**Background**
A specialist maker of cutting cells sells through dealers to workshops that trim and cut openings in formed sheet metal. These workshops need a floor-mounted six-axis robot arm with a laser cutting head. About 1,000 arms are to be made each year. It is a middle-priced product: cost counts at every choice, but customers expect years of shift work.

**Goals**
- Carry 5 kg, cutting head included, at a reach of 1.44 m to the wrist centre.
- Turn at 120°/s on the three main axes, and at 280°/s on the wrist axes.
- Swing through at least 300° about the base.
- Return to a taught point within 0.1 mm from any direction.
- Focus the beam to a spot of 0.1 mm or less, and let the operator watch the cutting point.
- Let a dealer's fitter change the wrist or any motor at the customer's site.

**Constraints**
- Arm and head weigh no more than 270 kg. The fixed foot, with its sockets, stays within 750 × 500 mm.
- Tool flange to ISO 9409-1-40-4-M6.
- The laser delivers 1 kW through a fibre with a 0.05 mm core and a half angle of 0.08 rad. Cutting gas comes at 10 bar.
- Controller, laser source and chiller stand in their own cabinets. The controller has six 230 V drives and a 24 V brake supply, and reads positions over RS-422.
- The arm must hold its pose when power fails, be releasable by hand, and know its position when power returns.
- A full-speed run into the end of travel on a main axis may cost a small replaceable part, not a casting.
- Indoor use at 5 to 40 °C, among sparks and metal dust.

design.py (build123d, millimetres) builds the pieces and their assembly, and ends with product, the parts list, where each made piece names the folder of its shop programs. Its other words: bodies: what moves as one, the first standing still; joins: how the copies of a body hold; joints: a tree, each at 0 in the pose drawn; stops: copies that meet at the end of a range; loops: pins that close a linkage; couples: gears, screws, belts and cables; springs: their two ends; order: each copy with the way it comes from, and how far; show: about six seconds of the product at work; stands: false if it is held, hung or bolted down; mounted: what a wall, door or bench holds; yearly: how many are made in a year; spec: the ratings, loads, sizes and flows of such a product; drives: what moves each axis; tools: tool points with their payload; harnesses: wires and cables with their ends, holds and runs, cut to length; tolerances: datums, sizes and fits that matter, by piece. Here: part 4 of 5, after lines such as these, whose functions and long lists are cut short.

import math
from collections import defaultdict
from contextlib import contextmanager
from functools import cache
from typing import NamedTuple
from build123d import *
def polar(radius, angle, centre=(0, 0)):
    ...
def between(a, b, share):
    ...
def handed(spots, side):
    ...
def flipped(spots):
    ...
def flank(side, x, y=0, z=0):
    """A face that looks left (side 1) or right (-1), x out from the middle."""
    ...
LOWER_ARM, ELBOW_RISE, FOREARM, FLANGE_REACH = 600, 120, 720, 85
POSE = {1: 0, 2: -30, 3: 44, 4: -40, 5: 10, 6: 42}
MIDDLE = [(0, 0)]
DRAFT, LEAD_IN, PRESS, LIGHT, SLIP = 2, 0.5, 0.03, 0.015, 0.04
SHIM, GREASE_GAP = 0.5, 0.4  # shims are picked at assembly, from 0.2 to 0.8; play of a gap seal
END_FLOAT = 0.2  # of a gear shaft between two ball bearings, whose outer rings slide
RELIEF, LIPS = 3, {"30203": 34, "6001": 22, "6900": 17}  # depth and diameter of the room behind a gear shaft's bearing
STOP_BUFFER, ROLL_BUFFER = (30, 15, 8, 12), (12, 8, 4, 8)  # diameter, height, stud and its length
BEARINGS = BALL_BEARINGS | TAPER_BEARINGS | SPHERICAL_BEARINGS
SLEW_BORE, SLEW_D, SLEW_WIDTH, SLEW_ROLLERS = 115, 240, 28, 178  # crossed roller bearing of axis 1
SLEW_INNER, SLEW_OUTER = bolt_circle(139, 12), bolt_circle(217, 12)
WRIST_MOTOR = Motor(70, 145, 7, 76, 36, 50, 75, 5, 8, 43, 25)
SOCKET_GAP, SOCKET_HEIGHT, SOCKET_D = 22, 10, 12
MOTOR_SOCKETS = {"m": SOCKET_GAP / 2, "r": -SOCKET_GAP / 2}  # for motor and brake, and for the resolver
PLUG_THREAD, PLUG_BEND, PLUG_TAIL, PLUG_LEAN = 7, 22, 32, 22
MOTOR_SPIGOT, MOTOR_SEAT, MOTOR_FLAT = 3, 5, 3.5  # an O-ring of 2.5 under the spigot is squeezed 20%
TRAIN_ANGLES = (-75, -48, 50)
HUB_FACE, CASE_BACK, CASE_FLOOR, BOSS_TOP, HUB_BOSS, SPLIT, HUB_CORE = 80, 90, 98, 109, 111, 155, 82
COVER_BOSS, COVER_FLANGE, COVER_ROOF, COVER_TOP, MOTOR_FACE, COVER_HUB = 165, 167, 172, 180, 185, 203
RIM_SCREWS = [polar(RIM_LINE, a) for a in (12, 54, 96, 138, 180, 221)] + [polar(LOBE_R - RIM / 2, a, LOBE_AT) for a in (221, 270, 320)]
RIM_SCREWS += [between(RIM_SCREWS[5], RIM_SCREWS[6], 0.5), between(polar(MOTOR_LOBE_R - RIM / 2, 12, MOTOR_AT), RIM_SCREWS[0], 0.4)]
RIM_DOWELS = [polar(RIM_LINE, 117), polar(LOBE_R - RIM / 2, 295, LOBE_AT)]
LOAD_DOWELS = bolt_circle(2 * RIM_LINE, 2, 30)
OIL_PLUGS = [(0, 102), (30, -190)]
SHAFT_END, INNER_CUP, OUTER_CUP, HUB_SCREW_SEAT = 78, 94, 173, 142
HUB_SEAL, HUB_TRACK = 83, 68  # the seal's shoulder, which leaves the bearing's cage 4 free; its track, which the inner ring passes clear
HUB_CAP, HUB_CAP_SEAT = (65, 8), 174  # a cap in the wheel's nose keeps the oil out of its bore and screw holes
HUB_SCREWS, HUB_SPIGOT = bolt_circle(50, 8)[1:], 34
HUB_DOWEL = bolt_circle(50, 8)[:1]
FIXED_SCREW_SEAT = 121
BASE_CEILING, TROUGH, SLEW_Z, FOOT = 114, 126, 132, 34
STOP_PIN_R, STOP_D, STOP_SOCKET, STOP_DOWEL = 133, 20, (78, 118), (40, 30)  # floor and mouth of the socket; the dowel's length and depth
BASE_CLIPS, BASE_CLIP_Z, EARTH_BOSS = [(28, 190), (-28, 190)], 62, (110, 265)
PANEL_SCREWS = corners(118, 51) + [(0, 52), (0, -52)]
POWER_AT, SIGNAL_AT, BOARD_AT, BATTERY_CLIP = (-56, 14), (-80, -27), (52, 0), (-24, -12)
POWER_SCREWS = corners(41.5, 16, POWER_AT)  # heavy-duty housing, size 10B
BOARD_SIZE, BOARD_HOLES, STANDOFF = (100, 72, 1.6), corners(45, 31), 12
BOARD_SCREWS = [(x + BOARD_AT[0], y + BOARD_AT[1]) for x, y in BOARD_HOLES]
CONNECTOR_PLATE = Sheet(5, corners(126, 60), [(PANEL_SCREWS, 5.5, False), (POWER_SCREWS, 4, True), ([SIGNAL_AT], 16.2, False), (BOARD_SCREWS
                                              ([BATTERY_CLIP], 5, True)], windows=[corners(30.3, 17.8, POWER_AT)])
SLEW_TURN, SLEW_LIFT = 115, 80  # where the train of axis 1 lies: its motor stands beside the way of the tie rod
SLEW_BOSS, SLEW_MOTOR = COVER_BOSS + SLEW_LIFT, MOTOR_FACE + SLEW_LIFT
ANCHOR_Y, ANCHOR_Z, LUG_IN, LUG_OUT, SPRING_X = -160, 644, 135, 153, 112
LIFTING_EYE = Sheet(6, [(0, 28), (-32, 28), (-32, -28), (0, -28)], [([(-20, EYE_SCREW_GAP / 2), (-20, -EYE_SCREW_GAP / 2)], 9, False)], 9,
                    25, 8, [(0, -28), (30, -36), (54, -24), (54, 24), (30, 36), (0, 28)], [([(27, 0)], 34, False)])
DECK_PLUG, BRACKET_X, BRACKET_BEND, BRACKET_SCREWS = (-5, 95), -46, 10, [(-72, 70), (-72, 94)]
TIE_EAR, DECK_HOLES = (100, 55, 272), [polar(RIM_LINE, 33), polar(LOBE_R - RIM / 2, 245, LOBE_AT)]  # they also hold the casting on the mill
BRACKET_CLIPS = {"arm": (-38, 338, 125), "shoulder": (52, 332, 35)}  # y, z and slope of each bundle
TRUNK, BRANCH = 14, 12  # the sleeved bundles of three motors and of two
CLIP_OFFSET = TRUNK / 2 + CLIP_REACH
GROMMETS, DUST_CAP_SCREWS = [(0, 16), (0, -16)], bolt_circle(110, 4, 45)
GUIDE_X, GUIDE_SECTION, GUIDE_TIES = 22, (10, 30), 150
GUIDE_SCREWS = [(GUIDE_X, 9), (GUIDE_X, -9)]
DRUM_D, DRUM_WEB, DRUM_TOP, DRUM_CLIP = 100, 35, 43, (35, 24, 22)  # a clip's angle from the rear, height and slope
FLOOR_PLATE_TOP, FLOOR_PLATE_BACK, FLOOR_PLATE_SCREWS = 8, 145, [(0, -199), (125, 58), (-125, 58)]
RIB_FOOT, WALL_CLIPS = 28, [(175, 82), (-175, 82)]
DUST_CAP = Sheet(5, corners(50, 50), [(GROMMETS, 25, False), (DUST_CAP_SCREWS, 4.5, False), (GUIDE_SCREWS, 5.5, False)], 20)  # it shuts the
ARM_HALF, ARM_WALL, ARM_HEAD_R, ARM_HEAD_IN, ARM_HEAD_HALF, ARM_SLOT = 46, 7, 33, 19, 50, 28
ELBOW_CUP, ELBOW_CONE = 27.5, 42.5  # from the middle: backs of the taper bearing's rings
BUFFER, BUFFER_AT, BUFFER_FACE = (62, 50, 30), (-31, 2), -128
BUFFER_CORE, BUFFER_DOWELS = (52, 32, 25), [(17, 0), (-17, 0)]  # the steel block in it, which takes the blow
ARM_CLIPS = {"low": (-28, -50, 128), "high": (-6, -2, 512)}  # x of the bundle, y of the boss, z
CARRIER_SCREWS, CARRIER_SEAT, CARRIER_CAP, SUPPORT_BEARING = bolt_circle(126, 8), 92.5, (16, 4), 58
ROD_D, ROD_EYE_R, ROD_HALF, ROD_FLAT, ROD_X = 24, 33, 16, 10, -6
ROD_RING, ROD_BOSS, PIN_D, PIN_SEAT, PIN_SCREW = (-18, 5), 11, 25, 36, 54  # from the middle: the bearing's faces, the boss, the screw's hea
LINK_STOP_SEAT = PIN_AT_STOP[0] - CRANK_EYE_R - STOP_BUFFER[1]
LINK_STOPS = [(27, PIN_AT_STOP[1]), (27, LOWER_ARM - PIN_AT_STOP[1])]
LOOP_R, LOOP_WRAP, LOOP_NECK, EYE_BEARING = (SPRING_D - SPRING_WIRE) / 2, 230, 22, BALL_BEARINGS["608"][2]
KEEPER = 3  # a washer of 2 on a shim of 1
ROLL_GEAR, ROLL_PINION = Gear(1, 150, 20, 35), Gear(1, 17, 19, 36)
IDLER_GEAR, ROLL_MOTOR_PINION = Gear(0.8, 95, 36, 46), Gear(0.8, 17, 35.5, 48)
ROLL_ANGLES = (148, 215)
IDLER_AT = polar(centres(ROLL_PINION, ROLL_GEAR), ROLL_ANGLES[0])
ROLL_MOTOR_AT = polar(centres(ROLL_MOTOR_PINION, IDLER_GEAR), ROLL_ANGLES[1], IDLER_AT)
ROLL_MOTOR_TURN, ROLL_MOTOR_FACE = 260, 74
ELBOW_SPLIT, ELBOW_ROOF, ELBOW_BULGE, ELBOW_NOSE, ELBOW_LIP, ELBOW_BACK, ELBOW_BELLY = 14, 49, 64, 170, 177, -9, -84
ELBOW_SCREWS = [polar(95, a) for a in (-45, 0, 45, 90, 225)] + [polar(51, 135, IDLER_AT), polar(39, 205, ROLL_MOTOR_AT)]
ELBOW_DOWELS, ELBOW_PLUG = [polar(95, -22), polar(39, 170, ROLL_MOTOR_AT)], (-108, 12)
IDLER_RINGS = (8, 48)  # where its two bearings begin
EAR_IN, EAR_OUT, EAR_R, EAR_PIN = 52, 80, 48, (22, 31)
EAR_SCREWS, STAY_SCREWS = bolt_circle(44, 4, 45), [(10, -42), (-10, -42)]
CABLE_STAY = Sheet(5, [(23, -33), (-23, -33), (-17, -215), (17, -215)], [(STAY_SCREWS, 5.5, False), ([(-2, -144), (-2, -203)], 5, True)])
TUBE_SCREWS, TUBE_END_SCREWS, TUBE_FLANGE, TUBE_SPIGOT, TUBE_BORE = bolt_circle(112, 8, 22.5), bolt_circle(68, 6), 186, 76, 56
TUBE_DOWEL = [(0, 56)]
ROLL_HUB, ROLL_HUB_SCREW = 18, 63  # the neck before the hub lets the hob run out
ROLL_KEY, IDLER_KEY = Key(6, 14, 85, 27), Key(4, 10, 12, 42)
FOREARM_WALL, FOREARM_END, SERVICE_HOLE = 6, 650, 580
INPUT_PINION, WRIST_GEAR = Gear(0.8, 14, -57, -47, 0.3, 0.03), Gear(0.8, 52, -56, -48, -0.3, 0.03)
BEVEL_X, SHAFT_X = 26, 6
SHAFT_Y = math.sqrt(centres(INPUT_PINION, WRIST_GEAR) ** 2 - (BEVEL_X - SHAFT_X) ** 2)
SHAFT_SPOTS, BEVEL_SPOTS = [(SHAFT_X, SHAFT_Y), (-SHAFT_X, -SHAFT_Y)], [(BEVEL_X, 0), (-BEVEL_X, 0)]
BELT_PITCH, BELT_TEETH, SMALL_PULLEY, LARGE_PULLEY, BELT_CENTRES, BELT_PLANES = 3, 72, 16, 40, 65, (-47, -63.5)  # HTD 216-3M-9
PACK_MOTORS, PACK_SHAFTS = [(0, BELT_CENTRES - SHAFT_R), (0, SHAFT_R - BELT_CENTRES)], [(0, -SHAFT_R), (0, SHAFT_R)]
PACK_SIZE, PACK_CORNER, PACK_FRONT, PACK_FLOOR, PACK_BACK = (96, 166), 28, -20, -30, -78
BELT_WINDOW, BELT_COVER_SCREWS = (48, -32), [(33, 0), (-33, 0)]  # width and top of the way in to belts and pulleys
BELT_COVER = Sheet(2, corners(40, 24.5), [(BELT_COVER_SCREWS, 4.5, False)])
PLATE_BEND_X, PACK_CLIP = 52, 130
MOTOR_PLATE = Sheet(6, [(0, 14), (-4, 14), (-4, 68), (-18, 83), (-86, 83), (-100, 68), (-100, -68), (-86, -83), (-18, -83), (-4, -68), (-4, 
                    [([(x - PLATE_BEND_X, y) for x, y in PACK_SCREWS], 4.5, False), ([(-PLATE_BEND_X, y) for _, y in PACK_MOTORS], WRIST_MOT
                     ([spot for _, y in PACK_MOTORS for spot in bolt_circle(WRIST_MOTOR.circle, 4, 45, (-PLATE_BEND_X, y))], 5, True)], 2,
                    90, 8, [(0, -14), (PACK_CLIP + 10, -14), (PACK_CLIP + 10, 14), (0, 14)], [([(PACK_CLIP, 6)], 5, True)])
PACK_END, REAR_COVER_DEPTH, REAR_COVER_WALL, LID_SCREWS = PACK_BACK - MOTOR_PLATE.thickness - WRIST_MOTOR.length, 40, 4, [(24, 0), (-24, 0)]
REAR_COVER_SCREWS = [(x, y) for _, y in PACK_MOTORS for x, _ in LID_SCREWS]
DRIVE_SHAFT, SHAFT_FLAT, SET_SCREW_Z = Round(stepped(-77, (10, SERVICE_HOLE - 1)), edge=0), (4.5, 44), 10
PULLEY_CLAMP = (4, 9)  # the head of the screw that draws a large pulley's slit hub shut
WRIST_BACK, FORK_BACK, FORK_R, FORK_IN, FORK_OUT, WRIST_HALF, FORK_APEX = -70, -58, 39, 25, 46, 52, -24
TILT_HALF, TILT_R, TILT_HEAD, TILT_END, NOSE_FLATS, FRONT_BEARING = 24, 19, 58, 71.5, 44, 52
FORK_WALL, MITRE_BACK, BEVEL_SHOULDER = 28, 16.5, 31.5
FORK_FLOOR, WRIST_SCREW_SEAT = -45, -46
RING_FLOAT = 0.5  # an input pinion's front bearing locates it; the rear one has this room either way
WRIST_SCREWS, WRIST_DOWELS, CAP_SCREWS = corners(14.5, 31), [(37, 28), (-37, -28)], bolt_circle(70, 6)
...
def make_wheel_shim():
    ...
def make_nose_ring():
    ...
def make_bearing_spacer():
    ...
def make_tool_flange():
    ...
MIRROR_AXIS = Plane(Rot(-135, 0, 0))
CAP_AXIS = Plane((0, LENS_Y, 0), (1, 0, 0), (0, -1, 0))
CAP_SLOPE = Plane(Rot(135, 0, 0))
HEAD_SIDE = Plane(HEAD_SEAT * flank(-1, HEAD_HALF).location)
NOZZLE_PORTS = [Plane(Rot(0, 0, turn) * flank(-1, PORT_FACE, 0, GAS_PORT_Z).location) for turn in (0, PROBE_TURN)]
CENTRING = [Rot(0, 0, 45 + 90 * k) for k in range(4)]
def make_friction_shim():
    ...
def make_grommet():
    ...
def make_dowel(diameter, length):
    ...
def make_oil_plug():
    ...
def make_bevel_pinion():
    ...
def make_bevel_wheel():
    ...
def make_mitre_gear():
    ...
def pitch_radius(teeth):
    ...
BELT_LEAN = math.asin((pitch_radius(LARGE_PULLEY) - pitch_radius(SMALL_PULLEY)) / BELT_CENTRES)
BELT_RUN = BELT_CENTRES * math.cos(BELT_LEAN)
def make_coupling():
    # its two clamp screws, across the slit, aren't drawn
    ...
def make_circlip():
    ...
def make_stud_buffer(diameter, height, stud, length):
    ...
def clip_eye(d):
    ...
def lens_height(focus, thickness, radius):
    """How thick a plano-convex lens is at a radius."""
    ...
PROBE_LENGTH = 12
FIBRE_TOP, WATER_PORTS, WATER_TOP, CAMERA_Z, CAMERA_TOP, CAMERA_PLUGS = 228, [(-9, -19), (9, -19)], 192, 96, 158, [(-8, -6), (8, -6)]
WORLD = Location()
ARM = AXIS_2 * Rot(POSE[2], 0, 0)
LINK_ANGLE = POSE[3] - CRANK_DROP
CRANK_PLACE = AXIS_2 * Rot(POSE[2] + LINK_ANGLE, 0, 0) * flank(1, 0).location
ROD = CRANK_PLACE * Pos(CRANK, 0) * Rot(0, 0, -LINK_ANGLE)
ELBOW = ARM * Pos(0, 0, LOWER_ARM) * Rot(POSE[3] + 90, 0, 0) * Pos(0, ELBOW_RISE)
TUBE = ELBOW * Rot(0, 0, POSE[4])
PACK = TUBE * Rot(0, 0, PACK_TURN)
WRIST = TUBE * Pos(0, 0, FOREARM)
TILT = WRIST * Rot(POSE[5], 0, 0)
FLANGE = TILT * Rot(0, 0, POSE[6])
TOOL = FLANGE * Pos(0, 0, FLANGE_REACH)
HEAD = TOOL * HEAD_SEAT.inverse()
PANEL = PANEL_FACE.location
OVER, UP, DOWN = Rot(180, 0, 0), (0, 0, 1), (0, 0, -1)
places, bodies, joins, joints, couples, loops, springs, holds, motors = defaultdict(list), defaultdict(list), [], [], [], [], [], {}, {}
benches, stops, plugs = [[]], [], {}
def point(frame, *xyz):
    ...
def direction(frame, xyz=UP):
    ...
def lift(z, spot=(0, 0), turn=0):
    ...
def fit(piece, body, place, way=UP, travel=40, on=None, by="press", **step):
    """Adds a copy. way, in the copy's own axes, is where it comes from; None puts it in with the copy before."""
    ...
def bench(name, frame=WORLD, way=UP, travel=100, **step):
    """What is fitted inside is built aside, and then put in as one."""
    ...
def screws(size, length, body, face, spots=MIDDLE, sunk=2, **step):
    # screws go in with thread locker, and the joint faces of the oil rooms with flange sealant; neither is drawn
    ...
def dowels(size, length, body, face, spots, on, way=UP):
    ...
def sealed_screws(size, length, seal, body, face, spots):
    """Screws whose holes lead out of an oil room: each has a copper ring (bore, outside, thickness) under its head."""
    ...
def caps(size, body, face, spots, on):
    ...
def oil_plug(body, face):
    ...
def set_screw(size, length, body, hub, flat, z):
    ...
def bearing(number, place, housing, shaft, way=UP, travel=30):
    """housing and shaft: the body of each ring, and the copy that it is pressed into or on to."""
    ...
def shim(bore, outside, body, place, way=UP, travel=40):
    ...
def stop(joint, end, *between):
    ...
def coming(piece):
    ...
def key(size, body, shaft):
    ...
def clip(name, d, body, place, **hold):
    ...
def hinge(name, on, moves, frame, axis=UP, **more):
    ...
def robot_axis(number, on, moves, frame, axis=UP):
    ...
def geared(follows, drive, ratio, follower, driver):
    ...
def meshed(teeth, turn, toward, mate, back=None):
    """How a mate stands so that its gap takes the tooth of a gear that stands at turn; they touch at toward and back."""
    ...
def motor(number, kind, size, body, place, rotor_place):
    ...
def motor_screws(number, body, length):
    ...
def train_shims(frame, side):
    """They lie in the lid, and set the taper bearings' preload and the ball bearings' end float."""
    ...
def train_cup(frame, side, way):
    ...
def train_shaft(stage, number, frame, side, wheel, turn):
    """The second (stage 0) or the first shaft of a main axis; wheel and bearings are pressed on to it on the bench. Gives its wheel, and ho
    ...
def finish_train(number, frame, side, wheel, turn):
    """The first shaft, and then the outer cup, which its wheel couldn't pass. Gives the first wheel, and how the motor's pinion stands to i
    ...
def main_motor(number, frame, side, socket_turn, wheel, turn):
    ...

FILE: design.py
def fit_base_and_shoulder():
    base, frame, train = fit("Base", "base", WORLD), "Shoulder frame-1", SLEW_TRAIN
    pin = fit("Stop pin", "base", Pos(0, STOP_PIN_R), travel=75, on=base)
    for name, spot, wall, turn in zip(("shoulder", "arm"), BASE_CLIPS, WALL_CLIPS, (0, 180)):
        clip(name + " base", TRUNK, "base", lift(BASE_CLIP_Z, spot, turn) * OVER)
        clip(name + " wall", TRUNK, "base", lift(RIB_FOOT, wall, 180 - turn) * OVER)
    fit("Earth screw", "base", lift(BASE_CLIP_Z - 0.8, EARTH_BOSS) * OVER, travel=12)  # the ring terminal lies under its head
    robot_axis(1, "base", "shoulder", lift(SLEW_Z + SLEW_WIDTH / 2))
    with bench("gearbox unit", WORLD, travel=60):
        table = fit("Turntable", "shoulder", train)
        dowels(8, 20, "shoulder", train * lift(TABLE_TOP - 12), RIM_DOWELS, table)
        dowels(STOP_D, STOP_DOWEL[0], "shoulder", train * lift(TABLE_LOW + STOP_DOWEL[1] - STOP_DOWEL[0]), [TABLE_PIN], table, DOWN)
        for way in (1, -1):
            stops.append({"joint": "axis 1", "at": way * round(2 * math.degrees(math.acos(STOP_D / 2 / STOP_PIN_R)), 1) - POSE[1], "between": ["Dowel 20x40-1", pin]})
        fit("Seal 160x190x15", "shoulder", train * lift(TABLE_SEAL), on=table)
        fit("Slew bearing outer", "shoulder", train * lift(SLEW_Z - SLEW_LIFT), DOWN)
        fit("Slew bearing inner", "base", train * lift(SLEW_Z - SLEW_LIFT), None)
        screws(8, 35, "shoulder", train * lift(SLEW_Z - SLEW_LIFT + 8.6) * OVER, SLEW_OUTER)
        train_cup(train, 1, -1)
        with bench("fixed wheel with second shaft", train, travel=60):  # they are lowered in mesh
            second = train_shaft(0, 1, train, 1, fit("Fixed wheel", "base", train), 0)
        sealed_screws(8, 55, (8, 14, 1), "base", train * lift(FIXED_SCREW_SEAT), SLEW_INNER)
        mesh = finish_train(1, train, 1, *second)
        with bench("sealed frame", WORLD):
            fit("Shoulder frame", "shoulder", WORLD)
            fit("Seal 80x100x10", "shoulder", lift(SLEW_BOSS + 11) * OVER, on=frame)
            train_shims(train, 1)
        screws(8, 30, "shoulder", train * lift(TABLE_SCREW_SEAT) * OVER, flipped(RIM_SCREWS))
    screws(8, 30, "base", train * lift(BASE_CEILING + 1 - SLEW_LIFT) * OVER, SLEW_INNER)
    oil_plug("shoulder", lift(SLEW_MOTOR, DECK_PLUG))
    with bench("dust cap", travel=230):
        cap = fit("Dust cap", "shoulder", lift(SLEW_MOTOR))
        for spot in GROMMETS:
            fit("Grommet", "shoulder", lift(SLEW_MOTOR, spot), on=cap, by="snap")
        fit("Guide bar", "shoulder", WORLD, DOWN)
        screws(5, 16, "shoulder", lift(SLEW_MOTOR + DUST_CAP.thickness), GUIDE_SCREWS)
    screws(4, 10, "shoulder", lift(SLEW_MOTOR + DUST_CAP.thickness), DUST_CAP_SCREWS)
    fit("Cable drum", "shoulder", WORLD, DOWN, 10)
    screws(5, 16, "shoulder", lift(DRUM_WEB) * OVER, GUIDE_SCREWS)
    for name, seat in zip(("shoulder", "arm"), DRUM_CLIPS):
        clip(name + " drum", TRUNK, "shoulder", seat)
    stop(2, 0, "Lower arm-1", fit("Stop buffer", "shoulder", REAR_STOP_SEAT, travel=20))
    fit("Harness bracket", "shoulder", Pos(BRACKET_X - BRACKET_BEND, 0, SLEW_MOTOR))
    screws(6, 12, "shoulder", lift(SLEW_MOTOR + HARNESS_BRACKET.thickness), BRACKET_SCREWS)
    for name, (y, z, slope) in BRACKET_CLIPS.items():
        clip(name + " bracket", TRUNK, "shoulder", flank(1, BRACKET_X, y, z).location * Rot(0, 0, slope - 90) * Pos(CLIP_OFFSET, 0))
    main_motor(1, train, 1, TRAIN_ANGLES[2], *mesh)


def fit_lower_arm():
    frame, left = "Shoulder frame-1", cheek(1, 0).location
    robot_axis(2, "shoulder", "lower arm", AXIS_2, (1, 0, 0))
    hinge("crank", "shoulder", "crank", AXIS_2, (1, 0, 0))
    with bench("lower arm unit", WORLD, (0, -1, 0.2), 420):
        arm = fit("Lower arm", "lower arm", ARM)
        for name, face, turn in (("low", rear_face, -1), ("high", front_face, 1)):
            x, y, z = ARM_CLIPS[name]
            clip("arm " + name, TRUNK, "lower arm", ARM * face(y).location * Pos(x + CLIP_OFFSET, turn * z))
        buffer = ARM * front_face(BUFFER_FACE).location * Pos(*BUFFER_AT)
        dowels(8, 20, "lower arm", buffer * lift(-11), BUFFER_DOWELS, arm)
        with bench("moulded buffer", buffer, travel=20):
            core = fit("Buffer core", "lower arm", buffer)
            stop(2, 1, fit("Buffer", "lower arm", buffer, on=core, by="overmould"), frame)
        screws(8, 40, "lower arm", buffer * lift(BUFFER_SCREW_SEAT))
        crank = fit("Crank", "crank", CRANK_PLACE, path=[[-44, 0, 0], direction(ARM, (0, 170, -60))])
        for end, spot, lever in zip((1, 0), flipped(LINK_STOPS), (crank, "Elbow housing-1")):
            stop(3, end, lever, fit("Stop buffer", "lower arm", ARM * rear_face(LINK_STOP_SEAT).location * Pos(*spot), travel=20))
        bearing("61816", left * lift(SUPPORT_BEARING), ("lower arm", arm), ("shoulder", coming("Bearing carrier")))
        fit("Bearing carrier", "shoulder", left)
    for number, side, body, hub, turn in ((2, -1, "lower arm", ARM * flank(-1, 0).location, -POSE[2]), (3, 1, "crank", CRANK_PLACE, POSE[2] + LINK_ANGLE)):
        case, cover = cheek(side, 0).location, ("Left" if side > 0 else "Right") + " gear cover"
        if number == 3:  # the arm now turns in the bearings of axis 2, and has centred the carrier
            screws(8, 20, "shoulder", left * lift(CARRIER_SEAT), CARRIER_SCREWS, HUB_BOSS - CARRIER_SEAT)
            caps(CARRIER_CAP, "shoulder", left * lift(HUB_BOSS - 1 - CARRIER_CAP[1]), CARRIER_SCREWS, frame)
        fit("Seal 68x90x7", "shoulder", case * lift(HUB_SEAL), travel=90, on=frame)
        inner, outer = case * lift(INNER_CUP), case * lift(OUTER_CUP) * OVER
        fit("Bearing 32914 outer", "shoulder", inner, travel=80, on=frame)
        train_cup(case, side, -1)
        with bench(f"output wheel {number} with second shaft", case):  # they go in in mesh
            wheel = fit("Output wheel", body, hub)
            for seat in (inner, outer):
                fit("Bearing 32914 inner", body, seat, DOWN, 60, wheel)
            fit("Hub dowel", body, hub * lift(SHAFT_END - 12, HUB_DOWEL[0]), DOWN, on=wheel)
            fit("Friction shim", body, hub * lift(SHAFT_END), DOWN)
            second = train_shaft(0, number, case, side, wheel, turn)
        screws(8, 90, body, hub * lift(HUB_SCREW_SEAT), HUB_SCREWS)
        caps(HUB_CAP, body, hub * lift(HUB_CAP_SEAT), MIDDLE, wheel)
        mesh = finish_train(number, case, side, *second)
        fit("Bearing 32914 outer", "shoulder", outer, DOWN, 30)
        shim(90, 100, "shoulder", case * lift(OUTER_CUP))  # sets the preload
        dowels(8, 20, "shoulder", case * lift(SPLIT - 12), handed(RIM_DOWELS, side), frame)
        with bench(cover.lower(), case, travel=40):
            fit(cover, "shoulder", case)
            train_shims(case, side)
        screws(8, 25, "shoulder", case * lift(COVER_FLANGE), handed(RIM_SCREWS, side))
        if number == 3:
            for spot in LOAD_DOWELS:
                fit("Hub dowel", "shoulder", case * lift(SPLIT - 12, spot), travel=45, on=frame)
        for spot in handed(OIL_PLUGS, side):
            oil_plug("shoulder", case * lift(MOTOR_FACE, spot))
        main_motor(number, case, side, 90 + side * (TRAIN_ANGLES[2] - 180), *mesh)


def mitre(body, place, shaft):
    shim(10, 16, body, place * lift(MITRE_BACK), DOWN, 45)  # sets the backlash
    key(MITRE_KEY, body, place)
    fit("Mitre gear", body, place, DOWN, 45, shaft)


def bevel_wheel(body, spindle, shaft, screw):
    fit("Wheel shim", body, spindle * lift(BEVEL_SHOULDER))
    fit("Bevel wheel", body, spindle * lift(BEVEL_X))
    screws(4, screw, body, spindle * lift(BEVEL_SCREW_SEAT), BEVEL_SCREWS, sunk=12)
    bearing("6901", spindle * lift(41), ("forearm", coming("Wrist cap")), (body, shaft))


def fit_wrist():
    """The wrist is built and exchanged as one unit."""
    fork_side = {5: WRIST, 6: WRIST * Rot(0, 0, 180)}
    cross_turn = meshed(MITRE_SET[1], POSE[6], 180, MITRE_SET[2], 90)
    spindles = {5: TILT * flank(1, 0).location, 6: TILT * flank(-1, 0).location * Rot(0, 0, cross_turn)}
    robot_axis(5, "forearm", "tilt", WRIST, (1, 0, 0))
    robot_axis(6, "tilt", "flange", TILT * lift(TILT_HEAD))
    hinge("cross shaft", "tilt", "cross shaft", spindles[6] * lift(TILT_HALF))
    geared("cross shaft", "axis 6", -1, "Mitre gear-2", "Mitre gear-1")
    fork = fit("Wrist fork", "forearm", WRIST)
    for number, wheel_turn, drive in ((5, POSE[5], "axis 5"), (6, cross_turn - POSE[5], "cross shaft")):
        frame, body, fast = fork_side[number], f"bevel shaft {number}", f"drive shaft {number}"
        turn = -meshed(BEVEL_SET[2], wheel_turn, -90, BEVEL_SET[1], 0)
        place = frame * lift(0, BEVEL_SPOTS[0], turn)
        toward = math.degrees(math.atan2(SHAFT_Y, SHAFT_X - BEVEL_X))
        with bench(body + " set", frame, DOWN, 90):  # both shafts go into the warm fork in mesh; their rear bearings slide into the plate
            pinion = fit("Bevel pinion", body, place * OVER)
            bearing("6201", place * lift(-44), ("forearm", fork), (body, pinion), DOWN, 70)
            key(WRIST_KEY, body, place)
            wheel = fit("Wrist wheel", body, place, DOWN, on=pinion)
            bearing("608", frame * lift(FORK_BACK - BEARINGS["608"][2], BEVEL_SPOTS[0]), ("forearm", None), (body, pinion), DOWN, 40)
            with bench(f"input pinion {number} set", frame, (*polar(1, toward), 0), 40):
                small = fit("Input pinion", fast, frame * lift(0, SHAFT_SPOTS[0], meshed(WRIST_GEAR.teeth, turn, toward, INPUT_PINION.teeth)))
                bearing("625", frame * lift(FORK_FLOOR, SHAFT_SPOTS[0]), ("forearm", fork), (fast, small))
                bearing("698", frame * lift(FORK_BACK - RING_FLOAT - BEARINGS["698"][2], SHAFT_SPOTS[0]), ("forearm", None), (fast, small), DOWN, 40)
        for turning, spot in ((body, BEVEL_SPOTS[0]), (fast, SHAFT_SPOTS[0])):
            hinge(turning, "forearm", turning, frame * lift(FORK_BACK, spot))
        geared(body, drive, BEVEL_SET[2] / BEVEL_SET[1], pinion, f"Bevel wheel-{number - 4}")
        geared(fast, body, -WRIST_GEAR.teeth / INPUT_PINION.teeth, small, wheel)
    dowels(5, 24, "forearm", WRIST * lift(FORK_BACK - 17), WRIST_DOWELS, fork, DOWN)
    with bench("wrist plate with shims", WRIST, DOWN, 40):
        fit("Wrist plate", "forearm", WRIST)
        for spot in BEVEL_SPOTS:
            shim(17, 22, "forearm", WRIST * lift(FORK_BACK - BEARINGS["608"][2] - SHIM, spot), travel=30)  # takes the bevel pinion's end play out
    with bench("tilt unit", TILT, travel=70):
        tilt = fit("Tilt housing", "tilt", TILT)
        with bench("flange spindle", TILT, travel=70):
            flange = fit("Tool flange", "flange", FLANGE)
            with bench("sealed nose ring", TILT, DOWN, 75):
                fit("Seal 22x30x4", "tilt", TILT * lift(75) * OVER, DOWN, on=fit("Nose ring", "tilt", TILT))
            shim(36, 43, "tilt", TILT * lift(TILT_END), DOWN, 75)  # lets the nose ring just take the end play out
            bearing("6804", TILT * lift(FRONT_BEARING), ("tilt", None), ("flange", flange), DOWN, 65)  # both outer rings slide into the housing
            fit("Bearing spacer", "flange", FLANGE, DOWN, 60)
            bearing("6804", TILT * lift(22), ("tilt", None), ("flange", flange), DOWN)
            fit("Circlip", "flange", FLANGE, DOWN, 20, flange, "snap")
            mitre("flange", FLANGE, flange)
        bearing("698", spindles[5] * lift(TILT_HALF - 9), ("tilt", tilt), ("cross shaft", None))
    for number, piece, body in ((5, "Trunnion", "tilt"), (6, "Cross shaft", "cross shaft")):
        spindle, cap = spindles[number], fork_side[number] * flank(1, 0).location
        if number == 5:
            shaft = fit(piece, body, spindle, travel=75)
            dowels(4, 18, body, spindle * lift(TILT_HALF - 6), BEVEL_DOWELS, tilt)
            bevel_wheel(body, spindle, shaft, 16)
        else:
            with bench("cross shaft set", spindle, travel=75):
                shaft = fit(piece, body, spindle)
                dowels(4, 10, body, spindle * lift(FORK_IN + 1), BEVEL_DOWELS, shaft)
                bearing("6903", spindle * lift(MITRE_BACK + SHIM), ("tilt", None), (body, shaft), DOWN, 50)
                mitre(body, spindle, shaft)
                bevel_wheel(body, spindle, shaft, 10)
        shim(18, 24, "forearm", cap * lift(47))  # takes the end play out
        fit("Wrist cap", "forearm", cap)
        screws(3, 10, "forearm", cap * lift(WRIST_HALF - 3), CAP_SCREWS)


def fit_belt_drive():
    carrier = fit("Motor carrier", "forearm", PACK, DOWN, 80)
    screws(5, 30, "forearm", PACK * lift(PACK_FLOOR + 1) * OVER, TUBE_END_SCREWS)
    leave, belts = 90 - math.degrees(BELT_LEAN), {}
    for number, spot in zip((5, 6), PACK_SHAFTS):
        bearing("6900", PACK * lift(PACK_FLOOR, spot), ("forearm", carrier), (f"drive shaft {number}", None), DOWN, 60)  # the shaft floats in it
    for number, spot, z, turn in zip((5, 6), PACK_SHAFTS, BELT_PLANES, (90, -90)):
        belt, body = PACK * lift(z, spot, turn), f"drive shaft {number}"
        place = PACK * lift(z, spot, PULLEY_TURN) * (WORLD, OVER)[number - 5]
        pulley = fit("Large pulley", body, place, (DOWN, UP)[number - 5], 60, f"Drive shaft-{number - 4}", "clamp")
        screws(4, 12, body, place * flank(1, *PULLEY_CLAMP, SET_SCREW_Z).location, sunk=12)  # both screws are reached through the window
        set_screw(4, 8, body, place, SHAFT_FLAT[0], SET_SCREW_Z)
        belts[number] = (belt, pulley, fit("Timing belt", "forearm", belt, in_place="wound"))  # the endless belt is looped over its pulley
    plate = PACK * Pos(-PLATE_BEND_X, 0, PACK_BACK) * Rot(0, 180, 0)
    fit("Motor plate", "forearm", plate)
    screws(4, 16, "forearm", plate * lift(MOTOR_PLATE.thickness), MOTOR_PLATE.holes[0][0])
    clip("pack", BRANCH, "forearm", plate * fold(MOTOR_PLATE) * lift(0, MOTOR_PLATE.flange_holes[0][0][0], 90) * OVER)
    for number, spot, z in zip((5, 6), PACK_MOTORS, BELT_PLANES):
        place, (belt, large, name) = PACK * lift(PACK_BACK - MOTOR_PLATE.thickness, spot) * Rot(0, 180, 0), belts[number]
        turn = leave - math.degrees((BELT_PITCH / 2 - BELT_RUN) / pitch_radius(SMALL_PULLEY))
        hub = belt * lift(0, (BELT_CENTRES, 0), turn) * OVER
        with bench(f"motor {number} with pulley", PACK, DOWN, 60):  # its pulley goes on warm; it has no flanges, and slides into the belt
            rotor = motor(number, "Wrist", WRIST_MOTOR, "forearm", place, hub * lift(z - PACK_BACK + MOTOR_PLATE.thickness))
            small = fit("Small pulley", f"rotor {number}", hub, DOWN, on=rotor)
            set_screw(3, 3, f"rotor {number}", hub, MOTOR_FLAT, SET_SCREW_Z)
        motor_screws(number, "forearm", 12)
        couples.append({"follows": f"motor {number}", "drive": f"drive shaft {number}", "between": [small, large], "belt": name})
    fit("Belt cover", "forearm", PACK * BELT_COVER_SEAT, travel=15)
    screws(4, 10, "forearm", PACK * BELT_COVER_SEAT * lift(BELT_COVER.thickness), BELT_COVER_SCREWS)


PULLEY_TURN = 1.5 * 360 / LARGE_PULLEY - math.degrees(BELT_LEAN)

def fit_upper_arm():
    housing, cover = fit("Elbow housing", "elbow", ELBOW), "Elbow cover-1"
    robot_axis(4, "elbow", "forearm", ELBOW * lift(ELBOW_NOSE / 2))
    fit("Seal 90x110x12", "elbow", ELBOW * lift(155) * OVER, DOWN, on=housing)
    with bench("forearm tube", ELBOW, travel=200):  # the housing is warm, so that the outer ring goes in without force
        tube = fit("Tubular shaft", "forearm", TUBE)
        dowels(6, 16, "forearm", TUBE * lift(TUBE_FLANGE - 7.5), TUBE_DOWEL, tube)
        fit("Forearm", "forearm", TUBE)
        screws(6, 20, "forearm", TUBE * lift(ELBOW_LIP + 2) * OVER, TUBE_SCREWS)
        bearing("61819", ELBOW * lift(ELBOW_NOSE - 13), ("elbow", housing), ("forearm", tube), DOWN, 200)
    key(ROLL_KEY, "forearm", TUBE)  # only now, so that it doesn't cut the seal's lip
    turn = meshed(ROLL_GEAR.teeth, POSE[4], ROLL_ANGLES[0], ROLL_PINION.teeth)
    idler = ELBOW * lift(0, IDLER_AT, turn)
    with bench("roll wheel with idler", ELBOW, DOWN, 50):  # they go in in mesh, as the wheel's rim lies between the idler's wheel and bearing
        roll = fit("Roll wheel", "forearm", TUBE, on=tube)
        with bench("idler set", ELBOW, (*polar(1, ROLL_ANGLES[0]), 0), 60):
            shaft = fit("Idler shaft", "idler", idler)
            key(IDLER_KEY, "idler", idler)
            wheel = fit("Idler wheel", "idler", idler, on=shaft)
            for z, way in zip(IDLER_RINGS, (DOWN, UP)):
                bearing("6900", idler * lift(z), ("elbow", None), ("idler", shaft), way)
    hinge("idler", "elbow", "idler", idler * lift(ROLL_GEAR.end))
    geared("idler", "axis 4", -ROLL_GEAR.teeth / ROLL_PINION.teeth, shaft, roll)
    dowels(6, 16, "elbow", ELBOW * lift(ELBOW_SPLIT - 7), ELBOW_DOWELS, housing, DOWN)
    with bench("sealed elbow cover", ELBOW, DOWN, 40):
        fit("Elbow cover", "elbow", ELBOW)
        fit("Seal 85x105x10", "elbow", ELBOW * lift(4), on=cover)
        shim(LIPS["6900"], 22, "elbow", ELBOW * lift(IDLER_RINGS[0] - SHIM - END_FLOAT / 2, IDLER_AT), travel=30)
        for end, seat in zip((1, 0), ROLL_STOP_SEATS):
            stop(4, end, "Motor carrier-1", fit("Roll buffer", "elbow", ELBOW * seat, travel=12))
    screws(6, 25, "elbow", ELBOW * lift(1) * OVER, flipped(ELBOW_SCREWS))
    oil_plug("elbow", ELBOW * lift(ELBOW_BACK, ELBOW_PLUG) * OVER)
    shim(90, 100, "elbow", ELBOW * lift(ELBOW_BACK + 10), DOWN)  # takes up the end play
    bearing("61816", ELBOW * lift(ELBOW_BACK), ("elbow", cover), ("forearm", tube), DOWN)
    rotor_place = ELBOW * lift(0, ROLL_MOTOR_AT, meshed(IDLER_GEAR.teeth, turn, ROLL_ANGLES[1], ROLL_MOTOR_PINION.teeth))
    fit("O-ring 45x2.5", "elbow", ELBOW * lift(ROLL_MOTOR_FACE - (MOTOR_SPIGOT + MOTOR_SEAT) / 2, ROLL_MOTOR_AT))
    with bench("motor 4 with pinion", ELBOW, travel=50):  # the pinion goes on warm, which spares the motor's bearings
        rotor = motor(4, "Wrist", WRIST_MOTOR, "elbow", ELBOW * lift(ROLL_MOTOR_FACE, ROLL_MOTOR_AT, ROLL_MOTOR_TURN), rotor_place * lift(ROLL_MOTOR_FACE))
        geared("motor 4", "idler", -IDLER_GEAR.teeth / ROLL_MOTOR_PINION.teeth, fit("Roll pinion", "rotor 4", rotor_place, DOWN, on=rotor), wheel)
        set_screw(4, 5, "rotor 4", rotor_place, MOTOR_FLAT, ROLL_HUB_SCREW)
    motor_screws(4, "elbow", 16)
    with bench("wrist with drive shafts", TUBE, travel=740):
        fit_wrist()
        for number, spot in zip((5, 6), PACK_SHAFTS):
            body, place = f"drive shaft {number}", PACK * lift(0, spot, PULLEY_TURN)
            coupling = fit("Coupling", body, place * lift(DRIVE_SHAFT.outside[-1][1] + 0.5), DOWN, on=f"Input pinion-{number - 4}", by="clamp")
            fit("Drive shaft", body, place, DOWN, on=coupling, by="clamp")
    for pair in (WRIST_SCREWS[:2], WRIST_SCREWS[2:]):
        screws(5, 35, "forearm", WRIST * lift(WRIST_SCREW_SEAT), pair, path=[direction(WRIST, (0, 0, 48)), direction(WRIST, (0, 2 * pair[0][1], 0))])
    for turn in (90, -90):
        fit("Service plug", "forearm", TUBE * lift(SERVICE_HOLE) * Rot(turn, 0, 0) * lift(SERVICE_FACE), on="Forearm-1", by="snap")
    fit_belt_drive()
    fit("Cable stay", "elbow", ELBOW * ear(-1, EAR_OUT).location)
    screws(5, 16, "elbow", ELBOW * ear(-1, EAR_OUT + CABLE_STAY.thickness).location, STAY_SCREWS)
    for name, d, (u, z) in zip(("stay front", "stay rear"), (TRUNK, BRANCH), CABLE_STAY.holes[1][0]):
        clip(name, d, "elbow", ELBOW * ear(1, -EAR_OUT).location * lift(0, (-u, z), 180))


def fit_linkage():
    robot_axis(3, "lower arm", "elbow", ARM * lift(LOWER_ARM), (1, 0, 0))
    for side in (1, -1):
        bearing("32005", ELBOW * ear(side, ELBOW_CUP).location, ("lower arm", "Lower arm-1"), ("elbow", None))  # packed with grease
        fit("Seal 32x47x6", "lower arm", ELBOW * ear(side, ARM_HEAD_HALF).location * OVER, DOWN, on="Lower arm-1")
    with bench("upper arm", ELBOW, (0, 1, 0), 200):
        fit_upper_arm()
    for side, name in ((1, "left"), (-1, "right")):
        with bench(name + " shaft end", ELBOW * ear(side, 0).location, travel=60):
            fit("Shaft end", "elbow", ELBOW * ear(side, 0).location)
            shim(25, 32, "elbow", ELBOW * ear(side, ELBOW_CONE).location, DOWN)  # sets the preload; the shaft end slides out of the cone with it
        screws(6, 20, "elbow", ELBOW * ear(side, 84).location, EAR_SCREWS)
    with bench("tie rod set", path=[[-PIN_SEAT - 1, 0, 0], direction(ARM, (0, 90, -20))]):
        rod = fit("Tie rod", "tie rod", ROD * lift(ROD_X))
        for body, eye in zip(("crank", "elbow"), ROD_EYES):
            bearing("BS2-2205", ROD * lift(ROD_RING[0], eye), ("tie rod", rod), (body, coming("Rod pin")))
            fit("Bore circlip", "tie rod", ROD * lift(ROD_X, eye), UP, 20, rod, "snap")
            fit("Rod pin", body, ROD * Pos(*eye), DOWN, 70)
            fit("Rod spacer", body, ROD * Pos(*eye), travel=45)
    for body, eye in zip(("crank", "elbow"), ROD_EYES):
        screws(8, 25, body, ROD * lift(PIN_SCREW, eye), sunk=5)
    hinge("tie rod", "crank", "tie rod", ROD)
    loops.append({"between": ["tie rod", "elbow"], "at": point(ROD, *ROD_EYES[1]), "axis": [1, 0, 0]})


def fit_springs():
    lean = math.degrees(math.atan2(ANCHOR_Y - ELBOW_AT[0], ELBOW_AT[1] - ANCHOR_Z))
    for side, name in ((1, "left"), (-1, "right")):
        low, anchor = Pos(side * SPRING_X, ANCHOR_Y, ANCHOR_Z) * Rot(lean, 0, 0), flank(side, 0, ANCHOR_Y, ANCHOR_Z).location
        ends = [(f"{name} spring foot", "shoulder", 0), (f"{name} spring head", "elbow", SPRING_SPAN)]
        fit("Spring spacer", "shoulder", anchor, DOWN, 10)
        swing = {"at": point(low, 0, 0, SPRING_SPAN / 2), "axis": direction(low, (0, 1, 0)), "angle": 1.2 * side}  # the thimbles slip over their pins from opposite sides
        with bench(f"{name} spring unit", turn=swing, path=[direction(low, (0, -60, -5)), [side * 120, 0, 0]]):
            coil = fit("Balancing spring", "shoulder", low * lift(-LOOP_R, turn=90))
            for body, on, z in ends:
                pivot = low * flank(side if z else -side, 0, 0, z).location
                eye = fit("Spring eye", body, pivot, DOWN, 30)
                bearing("608", pivot * lift(-EYE_BEARING / 2), (body, eye), (on, None))
                hinge(body, on, body, pivot)
        springs.append({"copy": coil, **{end: [body, point(low, 0, 0, z)] for end, (body, _, z) in zip(("from", "to"), ends)}})
        foot, head = anchor * lift(SPRING_X - EYE_BEARING / 2) * OVER, ELBOW * ear(side, SPRING_X + EYE_BEARING / 2).location
        for body, place in (("shoulder", foot), ("elbow", head)):
            fit("Shim 8x14x1", body, place, travel=20)
            fit("Washer 8x40x2", body, place * lift(1), travel=20)
        screws(8, 45, "shoulder", foot * lift(KEEPER), sunk=2)
        if side > 0:
            stay = ELBOW * ear(1, LUG_IN + KEEPER).location * lift(0, (0, -HOSE_STAY_FOOT), -90)
            fit("Spring spacer", "elbow", ELBOW * ear(1, KEEPER).location)
            fit("Hose stay", "elbow", stay)
            screws(8, 50, "elbow", stay * lift(HOSE_STAY.thickness), HOSE_STAY.holes[0][0])
            clip("hoses", 16, "elbow", stay * fold(HOSE_STAY) * lift(0, HOSE_CLIP, 180) * OVER)
        else:
            screws(8, 25, "elbow", head * lift(KEEPER))
        lug = anchor * lift(LUG_OUT, (0, 20), 90)
        fit("Lifting eye", "shoulder", lug)
        screws(8, 20, "shoulder", lug * lift(LIFTING_EYE.thickness), LIFTING_EYE.holes[0][0])


BATTERY_SEAT = PANEL * lift(0, BATTERY_CLIP, 180) * OVER
BATTERY = BATTERY_SEAT * Pos(*clip_eye(14.5)) * Rot(-90, 0, 0)


def fit_panel():
    face = PANEL * lift(CONNECTOR_PLATE.thickness)
    with bench("connector panel", PANEL, travel=45):
        plate = fit("Connector plate", "base", PANEL)
        fit("Power socket", "base", face * Pos(*POWER_AT))
        screws(4, 8, "base", face * lift(4), POWER_SCREWS)
        fit("Signal socket", "base", face * Pos(*SIGNAL_AT))
        fit("Panel nut", "base", PANEL * lift(-3, SIGNAL_AT), DOWN)
        clip("battery", 14.5, "base", BATTERY_SEAT)
        fit("Battery", "base", BATTERY, on=holds.pop("battery")["by"], by="clamp")
        for spot in BOARD_SCREWS:
            fit("Standoff", "base", PANEL * lift(-STANDOFF, spot), DOWN)
        screws(3, 10, "base", face, BOARD_SCREWS)
        board = PANEL * lift(-STANDOFF, BOARD_AT) * OVER
        fit("Measurement board", "base", board)
        screws(3, 6, "base", board * lift(BOARD_SIZE[2]), BOARD_HOLES)
    screws(5, 12, "base", face, PANEL_SCREWS)
    floor = lift(FLOOR_PLATE_TOP - FLOOR_PLATE.thickness)
    fit("Floor plate", "base", floor, DOWN, 10)
    screws(4, 10, "base", floor * OVER, flipped(FLOOR_PLATE_SCREWS))


LENS_LINE = HEAD * Pos(0, LENS_Y)
NOZZLE_LINE = LENS_LINE * Rot(0, 0, GAS_PORT_TURN)
GAS_PORT, PROBE_PORT = (NOZZLE_LINE * port.location for port in NOZZLE_PORTS)


def lens(piece, size, place, travel):
    fit(piece, "flange", place, travel=travel)
    fit("Lens ring", "flange", place * lift(lens_height(*size, LENS_RING[1] / 2)), travel=travel)


def fit_head():
    dowels(6, 16, "flange", TOOL * lift(-6), FLANGE_DOWEL, "Tool flange-1")
    fit("Head bracket", "flange", TOOL)
    screws(6, 12, "flange", TOOL * lift(BRACKET - 7), FLANGE_SCREWS)
    holder, cap = HEAD * MIRROR_AXIS.location, HEAD * CAP_AXIS.location
    with bench("laser head", path=[direction(TOOL, (12, 0, 0)), direction(TOOL, (0, 0, 60))]):
        body = fit("Head body", "flange", HEAD)
        dowels(6, 16, "flange", HEAD * HEAD_SIDE.location * lift(-7.5), HEAD_DOWEL, body)
        dowels(4, 10, "flange", HEAD * front_face(HEAD_FRONT).location * lift(-5), FRONT_DOWEL, body)
        with bench("turning mirror", holder, travel=50):
            fit("Mirror holder", "flange", holder)
            fit("O-ring 24x2", "flange", holder * lift(MIRROR[1] + CUSHION / 2), DOWN)
            fit("Mirror", "flange", holder, DOWN)
        screws(4, 12, "flange", holder * lift(MIRROR_FACE + 4), MIRROR_SCREWS)
        with bench("beam splitter", cap, travel=70):
            fit("Front cap", "flange", cap)
            slope = cap * CAP_SLOPE.location
            fit("O-ring 32x2", "flange", slope * lift(-SPLITTER[1] - CUSHION / 2))
            fit("Beam splitter", "flange", slope * lift(-SPLITTER[1]))
            for k, spot in enumerate(SPLITTER_SCREWS):
                fit("Washer 3x9x0.8", "flange", slope * Pos(*spot), None if k else UP)
            screws(3, 6, "flange", slope * lift(0.8), SPLITTER_SCREWS)
        screws(4, 16, "flange", cap * lift(39), FRONT_SCREWS)
        with bench("collimator", HEAD, travel=20):
            fit("Collimator tube", "flange", HEAD)
            lens("Collimating lens", COLLIMATING, HEAD * lift(COLLIMATOR_LENS) * OVER, 75)
        with bench("focusing lens", HEAD, DOWN, 20):
            fit("Focus tube", "flange", LENS_LINE)
            lens("Focusing lens", FOCUSING, LENS_LINE * lift(FOCUS_LENS), 20)
        fit("Lock ring", "flange", LENS_LINE, DOWN)
        with bench("glass holder", HEAD, DOWN, 20):
            fit("Glass ring", "flange", NOZZLE_LINE)
            fit("O-ring 24x2", "flange", LENS_LINE * lift(GLASS_Z - GAS_SEAL / 2))
            fit("Cover glass", "flange", LENS_LINE * lift(GLASS_Z))
            fit("Glass nut", "flange", LENS_LINE * lift(GLASS_Z + GLASS))
        with bench("sealed nozzle", HEAD, DOWN, 20):
            fit("Nozzle", "flange", NOZZLE_LINE)
            fit("O-ring 24x2", "flange", LENS_LINE * lift(NOZZLE_TOP - GAS_SEAL / 2))
        for k, spot in enumerate(NOZZLE_SCREWS):
            fit("Washer 3x9x0.8", "flange", NOZZLE_LINE * lift(NOZZLE_SEAT, spot) * OVER, None if k else UP)
        screws(3, 25, "flange", NOZZLE_LINE * lift(NOZZLE_SEAT - 0.8) * OVER, NOZZLE_SCREWS)
        for turn in CENTRING:
            set_screw(3, 5, "flange", NOZZLE_LINE * turn, NOZZLE.outside[-1][0] / 2, CENTRING_Z)
        fit("Tip insulator", "flange", LENS_LINE, DOWN)
        fit("Tip seat", "flange", LENS_LINE, None)
        fit("Cutting tip", "flange", LENS_LINE * lift(TIP_FACE), DOWN)
        fit("Probe socket", "flange", PROBE_PORT)
        fit("Gas fitting", "flange", GAS_PORT)
        with bench("camera lens", HEAD, travel=20):
            tube = fit("Camera tube", "flange", LENS_LINE)
            fit("Camera lens", "flange", LENS_LINE * lift(CAMERA_LENS) * OVER, on=tube, by="glue")
            fit("Blocking filter", "flange", LENS_LINE * lift(CAMERA_FILTER), on=tube, by="glue")
        fit("Camera", "flange", LENS_LINE)
        fit("Shim 25x35x1", "flange", HEAD * lift(COLLIMATOR_END))
        fit("Fibre plug", "flange", HEAD)
    screws(5, 20, "flange", TOOL * flank(-1, BRACKET_CHEEK[0]).location, HEAD_SCREWS)


def motor_socket(number, kind):
    _, _, place, size = motors[number]
    return place * flank(1, size.frame / 2 + SOCKET_HEIGHT, MOTOR_SOCKETS[kind], size.sockets).location


def fit_rear_cover():
    down, back, aside = [(-7, -40, 0)], [(0, 0, -150)], [(0, 0, -24), (-26, 0, 0), (-110, 30, 0)]
    for kind, number, way in (("r", 4, down), ("m", 4, down), ("r", 5, back), ("m", 5, aside), ("m", 6, back), ("r", 6, back)):
        place = motor_socket(number, kind) * Rot(0, 0, {4: -90 - PLUG_LEAN, 5: 90 + PLUG_LEAN, 6: 90 - PLUG_LEAN}[number])
        path = [direction(place, (0, 0, PLUG_THREAD + 0.5)), *(direction(ELBOW, leg) for leg in way)]
        plug = fit({"m": "Motor plug", "r": "Resolver plug"}[kind], "elbow" if number == 4 else "forearm", place, path=path)
        plugs[f"{kind}{number}"] = {"drawn": plug, "at": point(place, PLUG_TAIL, 0, PLUG_BEND), "out": direction(place, (1, 0, 0))}
    fit("Rear cover", "forearm", PACK, DOWN, 50)
    screws(4, 10, "forearm", PACK * lift(PACK_END - REAR_COVER_WALL) * OVER, REAR_COVER_SCREWS)


for stage in (fit_base_and_shoulder, fit_lower_arm, fit_linkage, fit_springs, fit_rear_cover, fit_panel, fit_head):
    stage()


# ================================================================ wiring
# The controller, the laser source and the chiller stand in cabinets of their own. From the controller come:
#   U, V, W, PE of motors 1 to 3   its drive stages, 230 V, 4 A (8 A peak)       power socket, shoulder harness
#   U, V, W, PE of motors 4 to 6   its drive stages, 230 V, 1.6 A (4 A peak)     power socket, arm harness
#   BRAKE and 0V, six brakes       its brake contactor, 24 V, 0.5 A each         power socket, both harnesses
#   PE of the castings             its earth bar                                 power socket, earth lead, base
#   +24V, GND and RS-422           its axis computer, 24 V, 0.15 A               signal socket, serial lead, board J1
# The board excites and reads the six resolvers on J2 to J7, and earths their screens; the 3.6 V battery on J8 keeps their turn counts.
# Outside the base, the motor wires lie in a closed polyurethane sleeve, which is their second insulation and keeps sparks off.
# The stop buttons and the gate open the controller's motor and brake contactors, so that the drives go dead and the brakes close.
# Each brake has the last two contacts in its motor's column of the power socket. To free one by hand, the release box, with six buttons
# and a 24 V battery, is plugged in there instead of the controller.
# The gas hose is bought for 16 bar at 40 degrees.
PHASES = (("U", "black"), ("V", "brown"), ("W", "grey"))
RESOLVER_COLOURS = ("red", "black", "yellow", "blue", "white", "green")
OUT_OF_PANEL = {"out": direction(PANEL, DOWN), "row": direction(PANEL, (1, 0, 0))}


def power_end(column, count):
    """Crimp contacts in the back of the socket's insert, which has seven columns of six."""
    pins = [point(PANEL, POWER_AT[0] + 7 * (column + k // 6 - 3), POWER_AT[1] + 5 * (k % 6 - 2.5), CONNECTOR_PLATE.thickness - 16) for k in range(count)]
    return {"on": "Power socket-1", "by": "ferrule", "at": list(between(pins[0], pins[-1], 0.5)), "pins": {str(k): pin for k, pin in enumerate(pins, 1)}, **OUT_OF_PANEL}


def breakout(frame, at, along):
    return {"at": point(frame, *at), "along": direction(frame, along)}


def led(frame, *spots):
    return [point(frame, *spot) for spot in spots]


def sleeved(*via):
    return {"via": list(via), "cover": "sleeve"}


def motor_harness(name, numbers, column, own_holds, runs):
    ends, wires, cables = {"power": power_end(column, 18)}, [], []
    for k, n in enumerate(numbers):
        case, _, place, _ = motors[n]
        for kind, plug in zip(MOTOR_SOCKETS, ("M12 power 6", "M12 8")):
            socket = motor_socket(n, kind)
            plain = {"at": point(socket), "out": direction(socket), **({"exit": direction(place, DOWN)} if n > 1 else {})}
            ends[f"{kind}{n}"] = {"on": case, "by": plug, "keyed": "numbered sleeves", **plugs.get(f"{kind}{n}", plain)}
        ends[f"b{n}"] = {"board": "Measurement board-1", "ref": f"J{n + 1}", "keyed": "numbered sleeves"}
        cores = [(f"{phase}{n}", f"0.75 mm2 flex {colour}", 4 if n < 4 else 1.6) for phase, colour in PHASES]
        cores += [("PE", "0.75 mm2 flex green-yellow", 0), (f"BRAKE{n}", "AWG22 flex red", 0.5), ("0V", "AWG22 flex blue", 0.5)]
        wires += [[net, f"power.{6 * k + pin}", f"m{n}.{pin}", wire, amps] for pin, (net, wire, amps) in enumerate(cores, 1)]
        nets = (f"EXC{n}", "GND", f"SIN{n}", "GND", f"COS{n}", "GND", "SCREEN")
        cables.append({"kind": "6x0.14 screened robot cable", "d": 4.4, "from": f"b{n}", "to": f"r{n}",
                       "cores": [[net, str(pin), str(pin), colour, 0.04] for pin, (net, colour) in enumerate(zip(nets, (*RESOLVER_COLOURS, "grey")), 1)]})  # the last is the screen's drain wire
    # long enough to plug in with the panel held off; the slack is led up under the hood
    trunk = [{"via": ["power", 222, [85 - 14 * column, 280, 92], "base"], "cover": "ties"}] + [[f"b{n}", 210, [26 - 13 * n, 275, 80 + 4 * n], "base"] for n in numbers]
    return {"name": name, "after": "Lifting eye-2", "ends": ends, "holds": own_holds, "runs": trunk + runs, "wires": wires, "cables": cables}


def to_motor(n, hold, power, resolver, *way):
    return [sleeved(hold, power, *way[:1], f"m{n}"), [hold, resolver, *way[1:], f"r{n}"]]


def slew_holds(name, side):
    return {**{place: holds[f"{name} {place}"] for place in ("base", "wall", "drum", "bracket")},
            "bar": {"tie": "Guide bar-1", **breakout(WORLD, (GUIDE_X - (GUIDE_SECTION[0] + TRUNK + 1) / 2, 8 * side, GUIDE_TIES - 8 * side), UP)}}


def slew_loop(side):
    """From the base's clip along its wall, and in a loop back to the drum."""
    lying = FLOOR_PLATE_TOP + TRUNK / 2 + 1
    loop = ((186, -15), (172, -66), (140, -120), (76, -160), (26, -135), (28, -75), (58, -12))
    return ["base", 250, [side * 45, 140, 44], [side * 155, 132, 25], "wall", 555, *([side * x, y, lying] for x, y in loop), "drum"]


def laser_loop(aside, above):
    """The laser's lines hang in a wide loop from the head to the elbow. With axis 5 past 95 degrees the head meets the forearm, and can't turn right round."""
    return [[x + aside, y, z + above] for x, y, z in ((125, -780, 1130), (230, -840, 1150), (295, -850, 1135), (320, -790, 1080), (325, -670, 1005),
                                                      (320, -480, 930), (285, -240, 905), (230, 10, 890), (195, 160, 915))]


harnesses = [
    motor_harness("Shoulder", (1, 2, 3), 1, {
        **slew_holds("shoulder", 1), "right": breakout(WORLD, (-185, 34, 288), (1, 0.2, 0)), "left": breakout(WORLD, (185, 34, 288), (1, -0.2, 0)),
        **{name: {"tie": "Shoulder frame-1", **breakout(WORLD, (side * (TIE_EAR[0] - 5), TIE_EAR[1], TIE_EAR[2] + 16), (0.25 * side, -1, 0))} for name, side in (("left ear", 1), ("right ear", -1))}}, [
        sleeved(*slew_loop(1), 150, [9, 55, 52], [9, 16, 98], "bar", 225, [2, 15, 220], [0, 16, 266], [-18, 20, 305], "bracket"),
        sleeved("bracket", 195, [-52, 98, 358], [-82, 128, 357], [-72, 166, 357], "m1"), ["bracket", 260, [-62, 100, 366], [-102, 140, 362], [-76, 196, 357], "r1"],
        sleeved("bracket", 200, [-42, 96, 352], [-62, 122, 322], [-83, 98, 293], "right ear", 108, "right"), *to_motor(2, "right", 85, 88),
        sleeved("bracket", 220, [-10, 98, 352], [42, 112, 322], [82, 90, 293], "left ear", 108, "left"), *to_motor(3, "left", 85, 88)]),
    motor_harness("Arm", (4, 5, 6), 4, {
        **slew_holds("arm", -1), "low": holds["arm low"], "high": holds["arm high"], "front": holds["stay front"], "rear": holds["stay rear"], "pack": holds["pack"],
        "roll": breakout(ELBOW, (-138, -54, 0), UP)}, [
        sleeved(*slew_loop(-1), 175, [-9, 55, 52], [-7, 14, 100], "bar", 205, [2, -15, 225], [0, -16, 266], [-20, -18, 305], "bracket", 350, [-30, -100, 420], [-29, -148, 510], "low", 395, "high",
                280, *led(ELBOW, (-6, -112, -18), (-42, -98, -72)), "front"),
        sleeved("front", 275, *led(ELBOW, (-80, -82, -184), (-116, -60, -162), (-134, -56, -80)), "roll"), *to_motor(4, "roll", 76, 74),
        sleeved("front", 59.3, "rear", 390, *led(ELBOW, (-70, -110, -310), (-15, -88, -365), (40, -60, -315)), "pack"),
        *to_motor(5, "pack", 105, 94, *led(PACK, (-75, 20, -172), (-73, 6, -172))), *to_motor(6, "pack", 88, 97, *led(PACK, (-73, -13, -172), (-73, -26, -172)))]),
    {"name": "Serial lead", "after": "Measurement board-1",
     "ends": {"socket": {"on": "Signal socket-1", "by": "solder", "pitch": 2, "at": point(PANEL, *SIGNAL_AT, CONNECTOR_PLATE.thickness - 10), **OUT_OF_PANEL}, "board": {"board": "Measurement board-1", "ref": "J1", "keyed": "its length"}},
     "runs": [{"via": ["socket", 150, *led(PANEL, (-60, -32, -45), (5, -32, -55)), "board"], "cover": "twisted"}],
     "wires": [[net, f"socket.{pin}", f"board.{pin}", f"AWG26 {colour}", 0.15] for pin, (net, colour) in enumerate(zip(("+24V", "GND", "TX+", "TX-", "RX+", "RX-"), RESOLVER_COLOURS), 1)]},
    {"name": "Battery lead",
     "ends": {"cell": {"on": "Battery-1", "by": "lead", "pitch": 3, "at": point(BATTERY, 0, 0, 25.5), "out": direction(BATTERY), "row": [1, 0, 0]}, "board": {"board": "Measurement board-1", "ref": "J8"}},
     "after": "Measurement board-1", "runs": [["cell", 200, *led(PANEL, (0, 33, -25), (55, 30, -38), (88, 0, -48)), "board"]],
     "wires": [["VBAT", "cell.1", "board.1", "AWG26 red", 0.01], ["GND", "cell.2", "board.2", "AWG26 black", 0.01]]},
    {"name": "Earth lead",
     "ends": {"socket": {"on": "Power socket-1", "by": "ferrule", "at": point(PANEL, POWER_AT[0] - 26, POWER_AT[1] + 12, CONNECTOR_PLATE.thickness - 16), **OUT_OF_PANEL},
              "base": {"on": "Earth screw-1", "by": "ring M5", "at": [*EARTH_BOSS, BASE_CLIP_Z], "out": [0, 1, 0], "row": [0, 0, -1]}},
     "runs": [["socket", 150, [105, 320, 100], [128, 305, 78], "base"]],
     "wires": [["PE", "socket.1", "base.1", "1.5 mm2 green-yellow"]]},

    {"name": "Laser lines",
     "ends": {"fibre": {"on": "Fibre plug-1", "by": "lead", "at": point(HEAD, 0, 0, FIBRE_TOP), "out": direction(HEAD)},
              **{f"water {k}": {"on": "Fibre plug-1", "by": "fitting", "at": point(HEAD, *port, WATER_TOP), "out": direction(HEAD)} for k, port in enumerate(WATER_PORTS)},
              "camera": {"on": "Camera-1", "by": "BNC", "at": point(LENS_LINE, *CAMERA_PLUGS[1], CAMERA_TOP + 15), "out": direction(HEAD)},
              "gas": {"on": "Gas fitting-1", "by": "fitting", "at": point(GAS_PORT, 0, 0, 18), "out": direction(GAS_PORT)},
              "height": {"on": "Probe socket-1", "by": "SMA", "at": point(PROBE_PORT, 0, 0, PROBE_LENGTH), "out": direction(PROBE_PORT)},
              "supply": {"by": "open", "body": "elbow", "at": point(ELBOW, 193, 48, -50), "out": direction(ELBOW, (0, -1, 0.25))}},
     "holds": {"neck": {"tie": "Fibre plug-1", **breakout(HEAD, (0, -13, 224), UP)}, "clip": holds["hoses"]},
     "runs": [{"via": ["fibre", 1570, *laser_loop(8, -8), "clip"], "cover": "conduit 6"}, ["clip", 170, "supply"], ["water 0", 34.5, "neck"], ["water 1", 34.5, "neck"],
              ["camera", 340, *led(HEAD, (-15, -95, 280), (-5, -65, 312), (12, -45, 270), (18, -45, 215), (14, -30, 192)), "neck"],
              ["height", 405, *led(LENS_LINE, (-66, 50, -85), (-62, 72, 20), (-32, 60, 170)), "neck"],
              ["gas", 395, *led(LENS_LINE, (-36, 85, -85), (-46, 85, 20), (-25, 62, 170)), "neck"], {"via": ["neck", 1580, *laser_loop(-2, 2), "clip"], "cover": "ties"}],
     "cables": [{"kind": "black fibre", "d": 3, "from": "fibre", "to": "supply"}, {"kind": "green PU hose", "d": 6, "from": "water 0", "to": "supply"},
                {"kind": "black PU hose", "d": 6, "from": "water 1", "to": "supply"}, {"kind": "black PU hose", "d": 6, "from": "gas", "to": "supply"},
                {"kind": "green coax", "d": 3, "from": "camera", "to": "supply", "amps": 0.2}, {"kind": "black coax", "d": 2.5, "from": "height", "to": "supply", "amps": 0.01}]}]


def copies(piece, shape):
    return [place * shape for place in places[piece]]


if __name__ == "__main__":
    assembly = Compound(children=[
        *copies("Base", make_base()),  # Base
        *copies("Stop pin", make_stop_pin()),  # Stop pin
        *copies("Turntable", make_turntable()),  # Turntable
        *copies("Fixed wheel", make_fixed_wheel()),  # Fixed wheel
        *copies("Second shaft", make_second_shaft()),  # Second shaft
        *copies("Second wheel", make_second_wheel()),  # Second wheel
        *copies("First shaft", make_first_shaft()),  # First shaft
        *copies("First wheel", make_first_wheel()),  # First wheel
        *copies("Shoulder frame", make_shoulder_frame()),  # Shoulder frame
        *copies("Oil plug", make_oil_plug()),  # Oil plug
        *copies("Dust cap", make_dust_cap()),  # Dust cap
        *copies("Guide bar", make_guide_bar()),  # Guide bar
        *copies("Cable drum", make_cable_drum()),  # Cable drum
        *copies("Floor plate", make_floor_plate()),  # Floor plate
        *copies("Grommet", make_grommet()),  # Grommet
        *copies("Stop buffer", make_stud_buffer(*STOP_BUFFER)),  # Stop buffer
        *copies("Harness bracket", make_harness_bracket()),  # Harness bracket
        *copies("Lower arm", make_lower_arm()),  # Lower arm
        *copies("Buffer core", make_buffer_core()),  # Buffer core
        *copies("Buffer", make_buffer()),  # Buffer
        *copies("Crank", make_crank()),  # Crank
        *copies("Bearing carrier", make_bearing_carrier()),  # Bearing carrier
        *copies("Output wheel", make_output_wheel()),  # Output wheel
        *copies("Hub dowel", make_dowel(10 + LIGHT, 24)),  # Hub dowel
        *copies("Friction shim", make_friction_shim()),  # Friction shim
        *copies("Right gear cover", make_right_gear_cover()),  # Right gear cover
        *copies("Left gear cover", make_left_gear_cover()),  # Left gear cover
        *copies("Elbow housing", make_elbow_housing()),  # Elbow housing
        *copies("Tubular shaft", make_tubular_shaft()),  # Tubular shaft
        *copies("Forearm", make_forearm()),  # Forearm
        *copies("Idler shaft", make_idler_shaft()),  # Idler shaft
        *copies("Idler wheel", make_idler_wheel()),  # Idler wheel
        *copies("Roll wheel", make_roll_wheel()),  # Roll wheel
        *copies("Elbow cover", make_elbow_cover()),  # Elbow cover
        *copies("Roll buffer", make_stud_buffer(*ROLL_BUFFER)),  # Roll buffer
        *copies("Roll pinion", make_roll_pinion()),  # Roll pinion
        *copies("Wrist fork", make_wrist_fork()),  # Wrist fork
        *copies("Input pinion", make_input_pinion()),  # Input pinion
        *copies("Bevel pinion", make_bevel_pinion()),  # Bevel pinion
        *copies("Wrist wheel", make_wrist_wheel()),  # Wrist wheel
        *copies("Wrist plate", make_wrist_plate()),  # Wrist plate
        *copies("Tilt housing", make_tilt_housing()),  # Tilt housing
        *copies("Tool flange", make_tool_flange()),  # Tool flange
        *copies("Nose ring", make_nose_ring()),  # Nose ring
        *copies("Bearing spacer", make_bearing_spacer()),  # Bearing spacer
        *copies("Circlip", make_circlip()),  # Circlip
        *copies("Mitre gear", make_mitre_gear()),  # Mitre gear
        *copies("Trunnion", make_trunnion()),  # Trunnion
        *copies("Wheel shim", make_wheel_shim()),  # Wheel shim
        *copies("Bevel wheel", make_bevel_wheel()),  # Bevel wheel
        *copies("Wrist cap", make_wrist_cap()),  # Wrist cap
        *copies("Cross shaft", make_cross_shaft()),  # Cross shaft
        *copies("Coupling", make_coupling()),  # Coupling
        *copies("Drive shaft", make_drive_shaft()),  # Drive shaft
